We need a straight connector that takes a small chemical or ultrapure water line through the wall of a wet bench or valve box, with a tube joined on each side. Customers keep asking for one with their cabinets, and a leak there stops a whole bench. Figure on 20,000 a year. Mid-priced: buyers will pay for cleanliness and a joint that stays dry, but not for extras.

The tube is PFA, 6.35 mm outside with a 1.19 mm wall, the same on both sides. The walls come drilled with one plain 13/16 in (20.64 mm) hole per line, and they run from 1 mm sheet to 12.7 mm plate. The hole doesn't need sealing. Keep the whole thing under 80 mm long with tubes fitted, because the boxes are tight. It has to hold 10 bar at room temperature and 4 bar at 90 °C. The liquids are ultrapure water, HF, HCl, sulphuric acid, peroxide and ammonia, so there can be no metal or rubber anywhere, no real narrowing of the line and no pockets where old liquid sits.

Fitters can prepare tube ends on a bench with heat, but at the wall they have only their hands and ordinary metric spanners. A joint must come apart for service and go back together. One retightening after the first hot run is fine.

## Design

**What the line and the wall ask for**

The tube's bore is 6.35 − 2 × 1.19 = 3.97 mm, so the passage should be close to that. The wall fixes a 20.64 mm hole and 1 to 12.7 mm of thickness. I set the rating at 15.5 bar at 24 °C and 5.2 bar at 150 °C, above both pressures asked. The load cases are pressure, the torque that seals a tube, the torque that clamps the wall, and creep at 90 °C.

**1. Seal on the tube itself**

With no rubber allowed, the soft tube has to be the gasket. I considered two joints:

- A sleeve pushed inside the tube and squeezed from outside. Even a 0.5 mm sleeve wall cuts the bore to 2.97 mm, 56% of the tube's area.
- A tube end stretched hot over a nose on the body, then squeezed by a nut. The nose sits in the widened part, so the bore stays open and no loose ring is needed.

The flare wins, since the fitters can heat tube ends on a bench. The nose is 7 mm across and 8 mm long, with a 45° cone at its tip. The 3.8 mm bore runs straight through and keeps 92% of the tube's area.

**2. Make the flare stop the nut, not the shoulder**

A 45° edge inside the flare nut presses the flare onto the cone. If the nut reached the body's shoulder first, the torque would go into the shoulder and not into the seal. So with no tube and the nut run home, the edge stands only 0.1 mm from the cone. A flare thinned to about 0.9 mm meets it (0.9 − 0.1) × √2 = 1.1 mm before the shoulder. At 30% squeeze about 0.75 mm of travel is left for retightening, or 0.6 of a turn.

The thread is 1/2-20 UNF. The nut's crests leave about 11.3 mm, so a flare of at most 7 + 2 × 1.19 = 9.4 mm passes. Its lead angle is about 2°, against a friction angle near 6° at a coefficient of 0.1, so the nut stays put.

Sealing takes 0.57 N m. With a nut factor of 0.2, thrust is 0.57 / (0.2 × 0.0127) = 224 N. At 15.5 bar, pressure on the 7 mm nose pushes back with 1.55 × 38.5 = 60 N.

**3. Clamp the wall between a fixed flange and one nut**

Two loose nuts on a plain threaded shank, each overhanging it by 1.4 mm, would need 7 + 12.7 + 7 − 2.8 = 23.9 mm between the flare threads and one more piece, and the body would still need flats to hold it. A flange on the body does both jobs in 23.4 mm.

The hole sets the panel thread: 13/16-20 UNEF, cut to 20.55 mm so that it passes. A 20.4 mm pad centres the body in the hole. It runs on as a cone, which guides thin sheet up onto the pad as the nut tightens. The thread relief behind it is 1 mm wide, no wider than the thinnest panel, to keep the panel from dropping in. Sheet that measures under 1 mm could still catch there.

On 12.7 mm plate the 7 mm panel nut overhangs the shank by 1.4 mm. Its plain lead-in is equally deep and at least 20.64 mm across, and the flare nut's 19.6 mm mouth enters it. The flare nut keeps its full travel, and about three panel threads stay engaged.

**4. Size the flange for its bearing, not for the bar**

A flange 20.9 mm across flats, for a 21 mm spanner, would come out of 25 mm rod. But outside a 20.64 mm hole it leaves only 44 mm², most of it at the six corners. At 1.5 N m the panel nut pulls 363 N at a nut factor of 0.2 and 606 N at 0.12. That is 8 to 14 MPa on 44 mm², up to PFA's yield, and the corners could creep, most of all when hot.

So the flange is 23.9 mm across flats, for a 24 mm spanner. It bears on 0.866 × 23.9² − 335 = 160 mm², which makes 606 / 160 = 3.8 MPa at most. Its corners span 27.6 mm, so it takes 30 mm rod and 1.44 times the PFA.

**5. Materials by what they touch**

The body is PFA, like the tube, because it alone is wetted. The nuts see fumes and splashes. They are PVDF, which is stiffer than PFA and holds a thread load better.

**Making the pieces**

- **Body, turned from stress-relieved PFA rod.** The hole and bore leave a solid wall of (20.64 − 3.8) / 2 = 8.4 mm beside a 1.6 mm nose wall. Moulded, that invites voids and uneven shrinkage. Turning costs at least twice as much by my estimate, but it keeps mould shrinkage out of the noses. Each end is turned, threaded and reamed in one chucking, so nose, thread and bore share an axis. The flats are then milled. Pure water is the coolant. Every thread needs a relief for the tool.
- **Flare nut, injection moulded PVDF, 40,000 a year.** The mould parts where the grip grooves end, and draft runs both ways from there. The grooves hold the nut while a threaded pin unscrews. Six pockets thin the hexagon, and the sleeve round the tube keeps a 0.8 mm wall so that it fills.
- **Panel nut, injection moulded PVDF, 20,000 a year.** It parts at its wider face. The drafted hexagon holds it while the pin unscrews.
- **Bought parts:** none. The tube and panel are the customer's.

**Putting it together**

In the factory:
1. Clean and inspect the four pieces.
2. Run the panel nut on from the long end.
3. Screw a flare nut loosely on each end to guard the noses.
4. Leak test samples with flared tubes, then bag the lot.

At the wall:
1. Take off both flare nuts, then the panel nut. The flare nut's barrel does not pass the panel nut's thread, so the long end's flare nut must come off before the panel nut.
2. Pass the long end through the hole, hold the flange and tighten the panel nut by its own angle on the bag.
3. Take the tubes, flared on the bench with a flare nut slipped on each first, push them over the noses and tighten by the angle on the bag.
4. Pressure test. Retighten all three nuts after the first hot run.

**Check against the brief**

- **Tube 6.35 × 1.19 mm, both ends:** met. The nut's hole is 6.6 mm at its narrowest, and moulded 0.1 mm small it still passes tube 0.1 mm oversize, 6.5 against 6.45 mm.
- **20.64 mm hole, 1 to 12.7 mm walls:** met for fit, with 3.0 threads engaged on the thickest and 3.3 on the thinnest. The clamp is to be tested at 90 °C: at 1.5 N m the flange bears 606 / 160 = 3.8 MPa at most, against a yield of about 14 MPa when cold.
- **Under 80 mm with tubes fitted:** met. It is 69.2 mm with the nuts home and about 71 mm on flares.
- **10 bar at room temperature:** to be tested. Hoop stress in the nose's cylinder is 1.55 × (3.5² + 1.9²) / (3.5² − 1.9²) = 2.8 MPa even at 15.5 bar, against a yield of about 14 MPa.
- **4 bar at 90 °C:** to be tested, after a heat cycle and retightening.
- **Liquids, no metal or rubber:** met for the wetted path, which is all PFA. PVDF nuts under repeated ammonia splashes are to be tested.
- **No real narrowing or pockets:** narrowing met as turned, 3.8 against 3.97 mm, but not shown under a tightened nut, which can squeeze the nose tips inward; the bore there is to be gauged on flared joints. Pockets are to be tested by flushing, since a small ring of liquid can remain where the flare widens at the nose tip.
- **Hands and ordinary spanners:** met for fit. The hexagons suit 16 and 24 mm, and clamping the wall takes two 24 mm spanners, one on the flange and one on the panel nut. Not met for control, since a spanner can deform the noses or the panel thread unfelt and the angles that would prevent it are still to be found.
- **Comes apart and goes back:** met by unscrewing. Repeat sealing is to be tested.
- **Mid price:** not costed as a whole. The turned body is the dear piece, and its 30 mm rod adds to that.

**Weak spots, the first two to be settled before release**

- **Noses.** Sealing thrust puts 224 / 27 = 8 MPa in the nose's cylinder, and an estimated 15 MPa, just past yield, at a friction of 0.1, with more in the cone. Overtightening will deform them, and 0.57 N m is only 3.6 N on a 160 mm spanner, so a fitter can do it unawares and leave a joint that leaks acid. The flare nuts must be tightened by an angle printed on the bag, counted from where the flare first resists the fingers. The model gives no such angle yet: the angles that seal and retighten without deforming the nose are to be found on flared samples. If there are none, the nose's 1.6 mm wall must grow.
- **Flange.** PFA can still creep under the clamp when hot, even at 3.8 MPa. The hole must not be oversize or countersunk, since that takes from the 160 mm². Nor may the panel nut be pulled hard: 5.5 N m, only 22 N on a 250 mm spanner, can bring the flange to 14 MPa, its yield when cold. The body's panel thread gives sooner: on 12.7 mm plate about 0.75 × π × 19.3 × 3.8 = 173 mm² takes the shear, which at some 8 MPa yields from about 3.4 N m. So this nut needs an angle on the bag too, still to be worked out.
- **Side loads.** 45 N at a flare nut's outer end bends the 11 mm thread relief to about 45 × 23.6 / 129 = 8 MPa, so tubes need support nearby.
- **Retightening travel.** A thin flare wall and length errors can cut the 0.75 mm to about 0.45 mm. The test at 90 °C must show that enough is left.

design.py (build123d, millimetres) builds the pieces and their assembly, and ends with product, the parts list, where each made piece names the folder of its shop programs. Its other words: bodies: what moves as one, the first standing still; joints: a tree, each at 0 in the pose drawn; after: joints that move first; stops: copies that meet at the end of a range; order: each copy with the way it comes from, and how far; show: about six seconds of the product at work; stands: false if it is held, hung or bolted down; mounted: what a wall, door or bench holds; comes_out: pulls right out; yearly: how many are made in a year; spec: the ratings, loads, sizes and flows of such a product.

FILE: design.py
"""PFA bulkhead flare union for 1/4 in tube: a body, a panel nut and two flare nuts."""
from math import radians, sqrt, tan

from build123d import *


DRAFT = 0.5                 # on hexagons, barrel and pockets of the nuts too
SLOPE = tan(radians(DRAFT))
PITCH = 1.27                # 20 threads an inch
FLARE_THREAD = 12.7         # 1/2-20 UNF
PANEL_THREAD = 20.64        # 13/16-20 UNEF, for a drilled 13/16 in hole
THREAD_PLAY = 0.09          # the body's threads are cut so much under size, to class 2A
ROOT_R = 0.5                # at the noses' roots, in the threads' reliefs and at the flare nut's step
RATED_BAR = 15.5            # at 24 C; 5.2 at 150 C
NUT_TORQUE = 0.57           # N m, the least that seals a flare
PANEL_TORQUE = 1.5          # N m, a firm hand on the panel nut

# Body: solid, turned from rod; axis z, origin midway between the shoulders, flange toward -z
SHOULDER = 11.7
FLANGE_AF, FLANGE_T = 23.9, 4.8   # for a 24 mm spanner; 20.9 would bear on the panel by little but its corners
PAD_D, PAD_T = 20.4, 0.3    # on both faces of the flange
SPIGOT_D, SPIGOT_L = 19.2, 1   # the inner pad runs on as a cone, which centres thin sheet as the nut is tightened
NECK_D, NECK_L = 17, 1      # relief of the panel thread, too narrow for a panel to drop in
LEAD_IN = 0.8               # chamfer that starts each male thread
PANEL_LEAD_L = 0.4          # its length on the panel thread
STUB_L = 10.5               # length of the flare thread with its relief
RELIEF_D, RELIEF_L = 11, 2.6
NOSE_D, NOSE_L = 7, 8       # takes hot-flared 1/4 x 0.047 in PFA tube
NOSE_CONE, NOSE_R = 1.1, 1  # 45 degree sealing cone and its blend
BORE = 3.8                  # 0.15 in, reamed from tip to tip

# Panel nut
PANEL_NUT_AF, PANEL_NUT_T, PANEL_NUT_R = 24, 7, 0.5
PANEL_MOUTH_D = 20.9        # plain lead-in at each face, which takes the spigot or a flare nut's mouth
PANEL_MOUTH_L = 1.4         # as deep as the nut overhangs the shoulder on a 12.7 panel
PANEL_GAP = 7               # flange to nut, as it stands; it clamps panels of 1 to 12.7

# Flare nut: axis z, mouth on z = 0
BARREL_D, BARREL_L, BARREL_R = 19.8, 13.3, 2
GROOVES, GROOVE_W, GROOVE_DEPTH, GROOVE_L = 17, 2, 0.6, 11
HEX_AF, HEX_L = 16, 8
POCKET_DEPTH, POCKET_R, WEB = 2, 0.2, 1.3
SLEEVE_PROUD, SLEEVE_EDGE = 1.6, 0.3
SLEEVE_D = 8.3              # 7.5 leaves less than the 0.8 wall that fills
TUBE_HOLE = 6.6             # passes 6.35 +0.1 tube when moulded 0.1 small; 6.4 would jam
NUT_THREAD_L = 11
FLARE_BORE = 9.6            # clears the flared tube
MOUTH_EDGE = 0.3
CLAMP_EDGE = 0.6            # 45 degree land that presses the flare on the cone
SEAL_GAP = 0.1              # land to cone with the empty nut run home; a flare's 0.9 wall holds it 1.1 off the shoulder

FLANGE_Z = -SHOULDER + PAD_T
PANEL_Z = FLANGE_Z + FLANGE_T
NECK_Z = PANEL_Z + SPIGOT_L
SHANK_Z = NECK_Z + NECK_L
NOSE_Z = SHOULDER + STUB_L
TIP_Z = NOSE_Z + NOSE_L
TIP_D = NOSE_D - 2 * NOSE_CONE
HEX_END = BARREL_L + HEX_L
NUT_L = HEX_END + SLEEVE_PROUD
CLAMP_D = TUBE_HOLE + 2 * HEX_L * SLOPE
STEP_Z = STUB_L + NOSE_L - (CLAMP_D - TIP_D) / 2 - CLAMP_EDGE + SEAL_GAP * sqrt(2)
AXIS_H = PANEL_NUT_AF / 2


def corners(sketch, *points):
    """The corners of a half section at these (radius, z)."""
    return [sketch.vertices().sort_by_distance(point)[0] for point in points]


def make_body():
    with BuildPart() as body:
        # Bore, nose and flare thread, the same at both ends
        with BuildSketch(Plane.XZ) as tube:
            blend = (NOSE_D / 2, TIP_Z - NOSE_CONE)
            crest = (FLARE_THREAD / 2, NOSE_Z)
            root = (NOSE_D / 2, NOSE_Z)
            Polygon((BORE / 2, 0), (FLARE_THREAD / 2, 0), crest, root, blend, (TIP_D / 2, TIP_Z), (BORE / 2, TIP_Z), align=None)
            chamfer(corners(tube, crest), LEAD_IN)
            fillet(corners(tube, blend), NOSE_R)
            fillet(corners(tube, root), ROOT_R)
            mirror(about=Plane.XZ)
        revolve(axis=Axis.Z)
        # Pads, spigot and panel thread
        with BuildSketch(Plane.XZ) as shank:
            lead_in = (PANEL_THREAD / 2, SHOULDER - PANEL_LEAD_L), (PANEL_THREAD / 2 - LEAD_IN, SHOULDER)
            Polygon((FLARE_THREAD / 2, -SHOULDER), (PAD_D / 2, -SHOULDER), (PAD_D / 2, PANEL_Z + PAD_T), (SPIGOT_D / 2, NECK_Z),
                    (PANEL_THREAD / 2, SHANK_Z), *lead_in, (FLARE_THREAD / 2, SHOULDER), align=None)
        revolve(axis=Axis.Z)
        # Neck, round at its floor, and the reliefs of the flare threads
        with BuildSketch(Plane.XZ):
            with Locations((PANEL_THREAD / 2, NECK_Z + NECK_L / 2)):
                SlotOverall(PANEL_THREAD - NECK_D, NECK_L)
            with Locations(*[(FLARE_THREAD / 2, end * (SHOULDER + RELIEF_L / 2)) for end in (1, -1)]):
                RectangleRounded(FLARE_THREAD - RELIEF_D, RELIEF_L, ROOT_R)
        revolve(axis=Axis.Z, mode=Mode.SUBTRACT)
        # Flange
        with BuildSketch(Plane.XY.offset(FLANGE_Z)):
            RegularPolygon(FLANGE_AF / 2, 6, major_radius=False)
            Circle(FLARE_THREAD / 2, mode=Mode.SUBTRACT)
        extrude(amount=FLANGE_T)
    return body.part


def make_panel_nut():
    with BuildPart() as nut:
        with BuildSketch() as hexagon:
            RegularPolygon(PANEL_NUT_AF / 2, 6, major_radius=False)
            fillet(hexagon.vertices(), PANEL_NUT_R)
        extrude(amount=PANEL_NUT_T, taper=DRAFT)
        # Thread between two lead-ins, so that the nut goes on either way round
        with BuildSketch(Plane.XZ):
            Polygon((0, 0), (PANEL_MOUTH_D / 2, 0), (PANEL_THREAD / 2, PANEL_MOUTH_L), (PANEL_THREAD / 2, PANEL_NUT_T - PANEL_MOUTH_L),
                    (PANEL_MOUTH_D / 2, PANEL_NUT_T), (0, PANEL_NUT_T), align=None)
        revolve(axis=Axis.Z, mode=Mode.SUBTRACT)
    return nut.part


def make_flare_nut():
    with BuildPart() as nut:
        # Barrel and shoulder, drafted both ways from the end of the grooves
        with BuildSketch(Plane.XZ) as barrel:
            shoulder = (BARREL_D / 2 - (BARREL_L - GROOVE_L) * SLOPE, BARREL_L)
            Polygon((0, 0), (BARREL_D / 2 - GROOVE_L * SLOPE, 0), (BARREL_D / 2, GROOVE_L), shoulder, (0, BARREL_L), align=None)
            fillet(corners(barrel, shoulder), BARREL_R)
        revolve(axis=Axis.Z)
        # Grip grooves, wider toward the mouth; one rib lies on a corner of the hexagon
        with BuildSketch():
            with PolarLocations(BARREL_D / 2, GROOVES, start_angle=180 / GROOVES):
                Rectangle(GROOVE_W, GROOVE_W)
            Circle(BARREL_D / 2 - GROOVE_DEPTH, mode=Mode.SUBTRACT)
        extrude(amount=GROOVE_L, taper=DRAFT, mode=Mode.SUBTRACT)
        # Hexagon, its corners running into the shoulder, with six pockets between webs
        with BuildSketch(Plane.XY.offset(BARREL_L - BARREL_R / 2)):
            RegularPolygon(HEX_AF / 2, 6, major_radius=False)
        extrude(amount=HEX_L + BARREL_R / 2, taper=DRAFT)
        with BuildSketch(Plane.XY.offset(HEX_END)) as pockets:
            RegularPolygon(HEX_AF / 2 - WEB, 6, major_radius=False)
            with PolarLocations(0, 3):
                Rectangle(BARREL_D, WEB, mode=Mode.SUBTRACT)
            fillet(pockets.vertices(), POCKET_R)
        extrude(amount=-POCKET_DEPTH, taper=DRAFT, mode=Mode.SUBTRACT)
        # Sleeve that supports the tube, rising from the pockets' floor
        with BuildSketch(Plane.XZ) as sleeve:
            floor = HEX_END - POCKET_DEPTH
            lip = (SLEEVE_D / 2 - (NUT_L - floor) * SLOPE, NUT_L)
            Polygon((0, floor), (SLEEVE_D / 2, floor), lip, (0, NUT_L), align=None)
            chamfer(corners(sleeve, lip), SLEEVE_EDGE)
        revolve(axis=Axis.Z)
        # Thread, room for the flare, clamping edge and tube hole
        with BuildSketch(Plane.XZ) as inside:
            mouth = (FLARE_THREAD / 2, 0)
            step = (FLARE_BORE / 2, STEP_Z)
            clamp = (CLAMP_D / 2, STEP_Z)
            Polygon((0, 0), mouth, (FLARE_THREAD / 2, NUT_THREAD_L), (FLARE_BORE / 2 + (STEP_Z - NUT_THREAD_L) * SLOPE, NUT_THREAD_L),
                    step, clamp, (TUBE_HOLE / 2, NUT_L), (0, NUT_L), align=None)
            fillet(corners(inside, step), ROOT_R)
        revolve(axis=Axis.Z, mode=Mode.SUBTRACT)
        for (radius, z), size in ((mouth, MOUTH_EDGE), (clamp, CLAMP_EDGE)):
            chamfer(nut.edges().filter_by(GeomType.CIRCLE).sort_by_distance((0, radius, z))[0], size)
    return nut.part


def on_axis(x, way, turn=0):
    """A place on the union's axis: the piece's z points along way * x, its corners lie level, then it is turned."""
    return Location((x, 0, AXIS_H), (turn, 0, 0)) * Plane((0, 0, 0), x_dir=(0, -1, 0), z_dir=(way, 0, 0)).location


def thread(male, d, start, stop):
    return {"male": male, "d": d, "pitch": PITCH, "from": [0, 0, start], "to": [0, 0, stop]}


def turned(travel):
    """Degrees that move a nut so far."""
    return 360 * travel / PITCH


BODY_THREADS = [thread(True, FLARE_THREAD, -SHOULDER - RELIEF_L, -NOSE_Z), thread(True, FLARE_THREAD, SHOULDER + RELIEF_L, NOSE_Z),
                thread(True, PANEL_THREAD, SHANK_Z, SHOULDER)]
PANEL_NUT_THREADS = [thread(False, PANEL_THREAD, PANEL_MOUTH_L, PANEL_NUT_T - PANEL_MOUTH_L)]
FLARE_NUT_THREADS = [thread(False, FLARE_THREAD, 0, NUT_THREAD_L)]

if __name__ == "__main__":
    body, panel_nut, flare_nut = make_body(), make_panel_nut(), make_flare_nut()
    assembly = Compound(children=[
        on_axis(0, 1) * body,  # Body-1
        on_axis(PANEL_Z + PANEL_GAP, 1) * panel_nut,  # Panel nut-1
        on_axis(-SHOULDER, -1, -60) * flare_nut,  # Flare nut-1
        on_axis(SHOULDER, 1, -60) * flare_nut,  # Flare nut-2
    ])

product = {
    "name": "PFA bulkhead flare union, 1/4 in tube",
    "yearly": 20000,
    "pieces": {
        "Body": {"folder": "body", "material": "PFA", "finish": "#bdbdbd plastic", "threads": BODY_THREADS},
        "Panel nut": {"folder": "panel_nut", "material": "PVDF", "finish": "#bdbdbd plastic", "threads": PANEL_NUT_THREADS},
        "Flare nut": {"folder": "flare_nut", "material": "PVDF", "finish": "white plastic", "threads": FLARE_NUT_THREADS},
    },
    "bodies": {"body": ["Body-1"], "panel nut": ["Panel nut-1"], "front nut": ["Flare nut-1"], "rear nut": ["Flare nut-2"]},
    "joints": [
        {"name": "front nut", "type": "screw", "on": "body", "moves": "front nut", "at": [-SHOULDER, 0, AXIS_H], "axis": [-1, 0, 0],
         "pitch": PITCH, "range": [0, turned(STUB_L)], "comes_out": True},
        {"name": "rear nut", "type": "screw", "on": "body", "moves": "rear nut", "at": [SHOULDER, 0, AXIS_H], "axis": [1, 0, 0],
         "pitch": PITCH, "range": [0, turned(STUB_L)], "comes_out": True},
        {"name": "panel nut", "type": "screw", "on": "body", "moves": "panel nut", "at": [PANEL_Z + PANEL_GAP, 0, AXIS_H], "axis": [1, 0, 0],
         "pitch": PITCH, "range": [-turned(PANEL_GAP), turned(SHOULDER - PANEL_Z - PANEL_GAP)], "comes_out": True,
         "after": {"rear nut": turned(STUB_L)}},
    ],
    "stops": [   # without tubes and panel; in use the squeezed flares and the panel stop the nuts first
        {"joint": "front nut", "at": 0, "between": ["Flare nut-1", "Body-1"]},
        {"joint": "rear nut", "at": 0, "between": ["Flare nut-2", "Body-1"]},
        {"joint": "panel nut", "at": -turned(PANEL_GAP), "between": ["Panel nut-1", "Body-1"]},
    ],
    "order": [
        {"put": ["Body-1"]},
        {"put": ["Panel nut-1"], "from": [1, 0, 0], "travel": 30},
        {"put": ["Flare nut-1"], "from": [-1, 0, 0], "travel": 20},
        {"put": ["Flare nut-2"], "from": [1, 0, 0], "travel": 20},
    ],
    "show": [
        {"move": {"front nut": turned(STUB_L), "rear nut": turned(STUB_L)}, "seconds": 2},
        {"move": {"panel nut": -turned(4)}, "seconds": 2},
        {"move": {"front nut": 0, "rear nut": 0}, "seconds": 2},
    ],
    "stands": False,
    "mounted": ["Body-1"],   # the user's panel is clamped between flange and panel nut
    "spec": {
        "size": [69, None, PANEL_NUT_AF], "grams": 38, "bar": RATED_BAR, "range_c": [5, 150],
        "wetted": ["Body-1"], "meets": ["ultrapure water", "HF", "HCl", "H2SO4", "H2O2", "NH4OH"],
        "mates": [
            ["Body-1", "flare 1/4", [-TIP_Z, 0, AXIS_H], [-1, 0, 0]],
            ["Body-1", "flare 1/4", [TIP_Z, 0, AXIS_H], [1, 0, 0]],
            ["Body-1", "panel hole 13/16", [PANEL_Z, 0, AXIS_H], [1, 0, 0]],
            ["Flare nut-1", "hole for 1/4 tube"],
            ["Flare nut-2", "hole for 1/4 tube"],
            ["Body-1", "1/2-20"],
            ["Body-1", "13/16-20"],
        ],
        "flows": [{"of": "water", "bar": RATED_BAR, "in": [1 - TIP_Z, 0, AXIS_H], "out": [TIP_Z - 1, 0, AXIS_H], "bore": 3.3}],
        "loads": [{"in": "Body-1", "bar": RATED_BAR},
                  {"joint": "front nut", "newton_metres": NUT_TORQUE}, {"joint": "rear nut", "newton_metres": NUT_TORQUE},
                  {"joint": "panel nut", "newton_metres": PANEL_TORQUE}],
    },
}
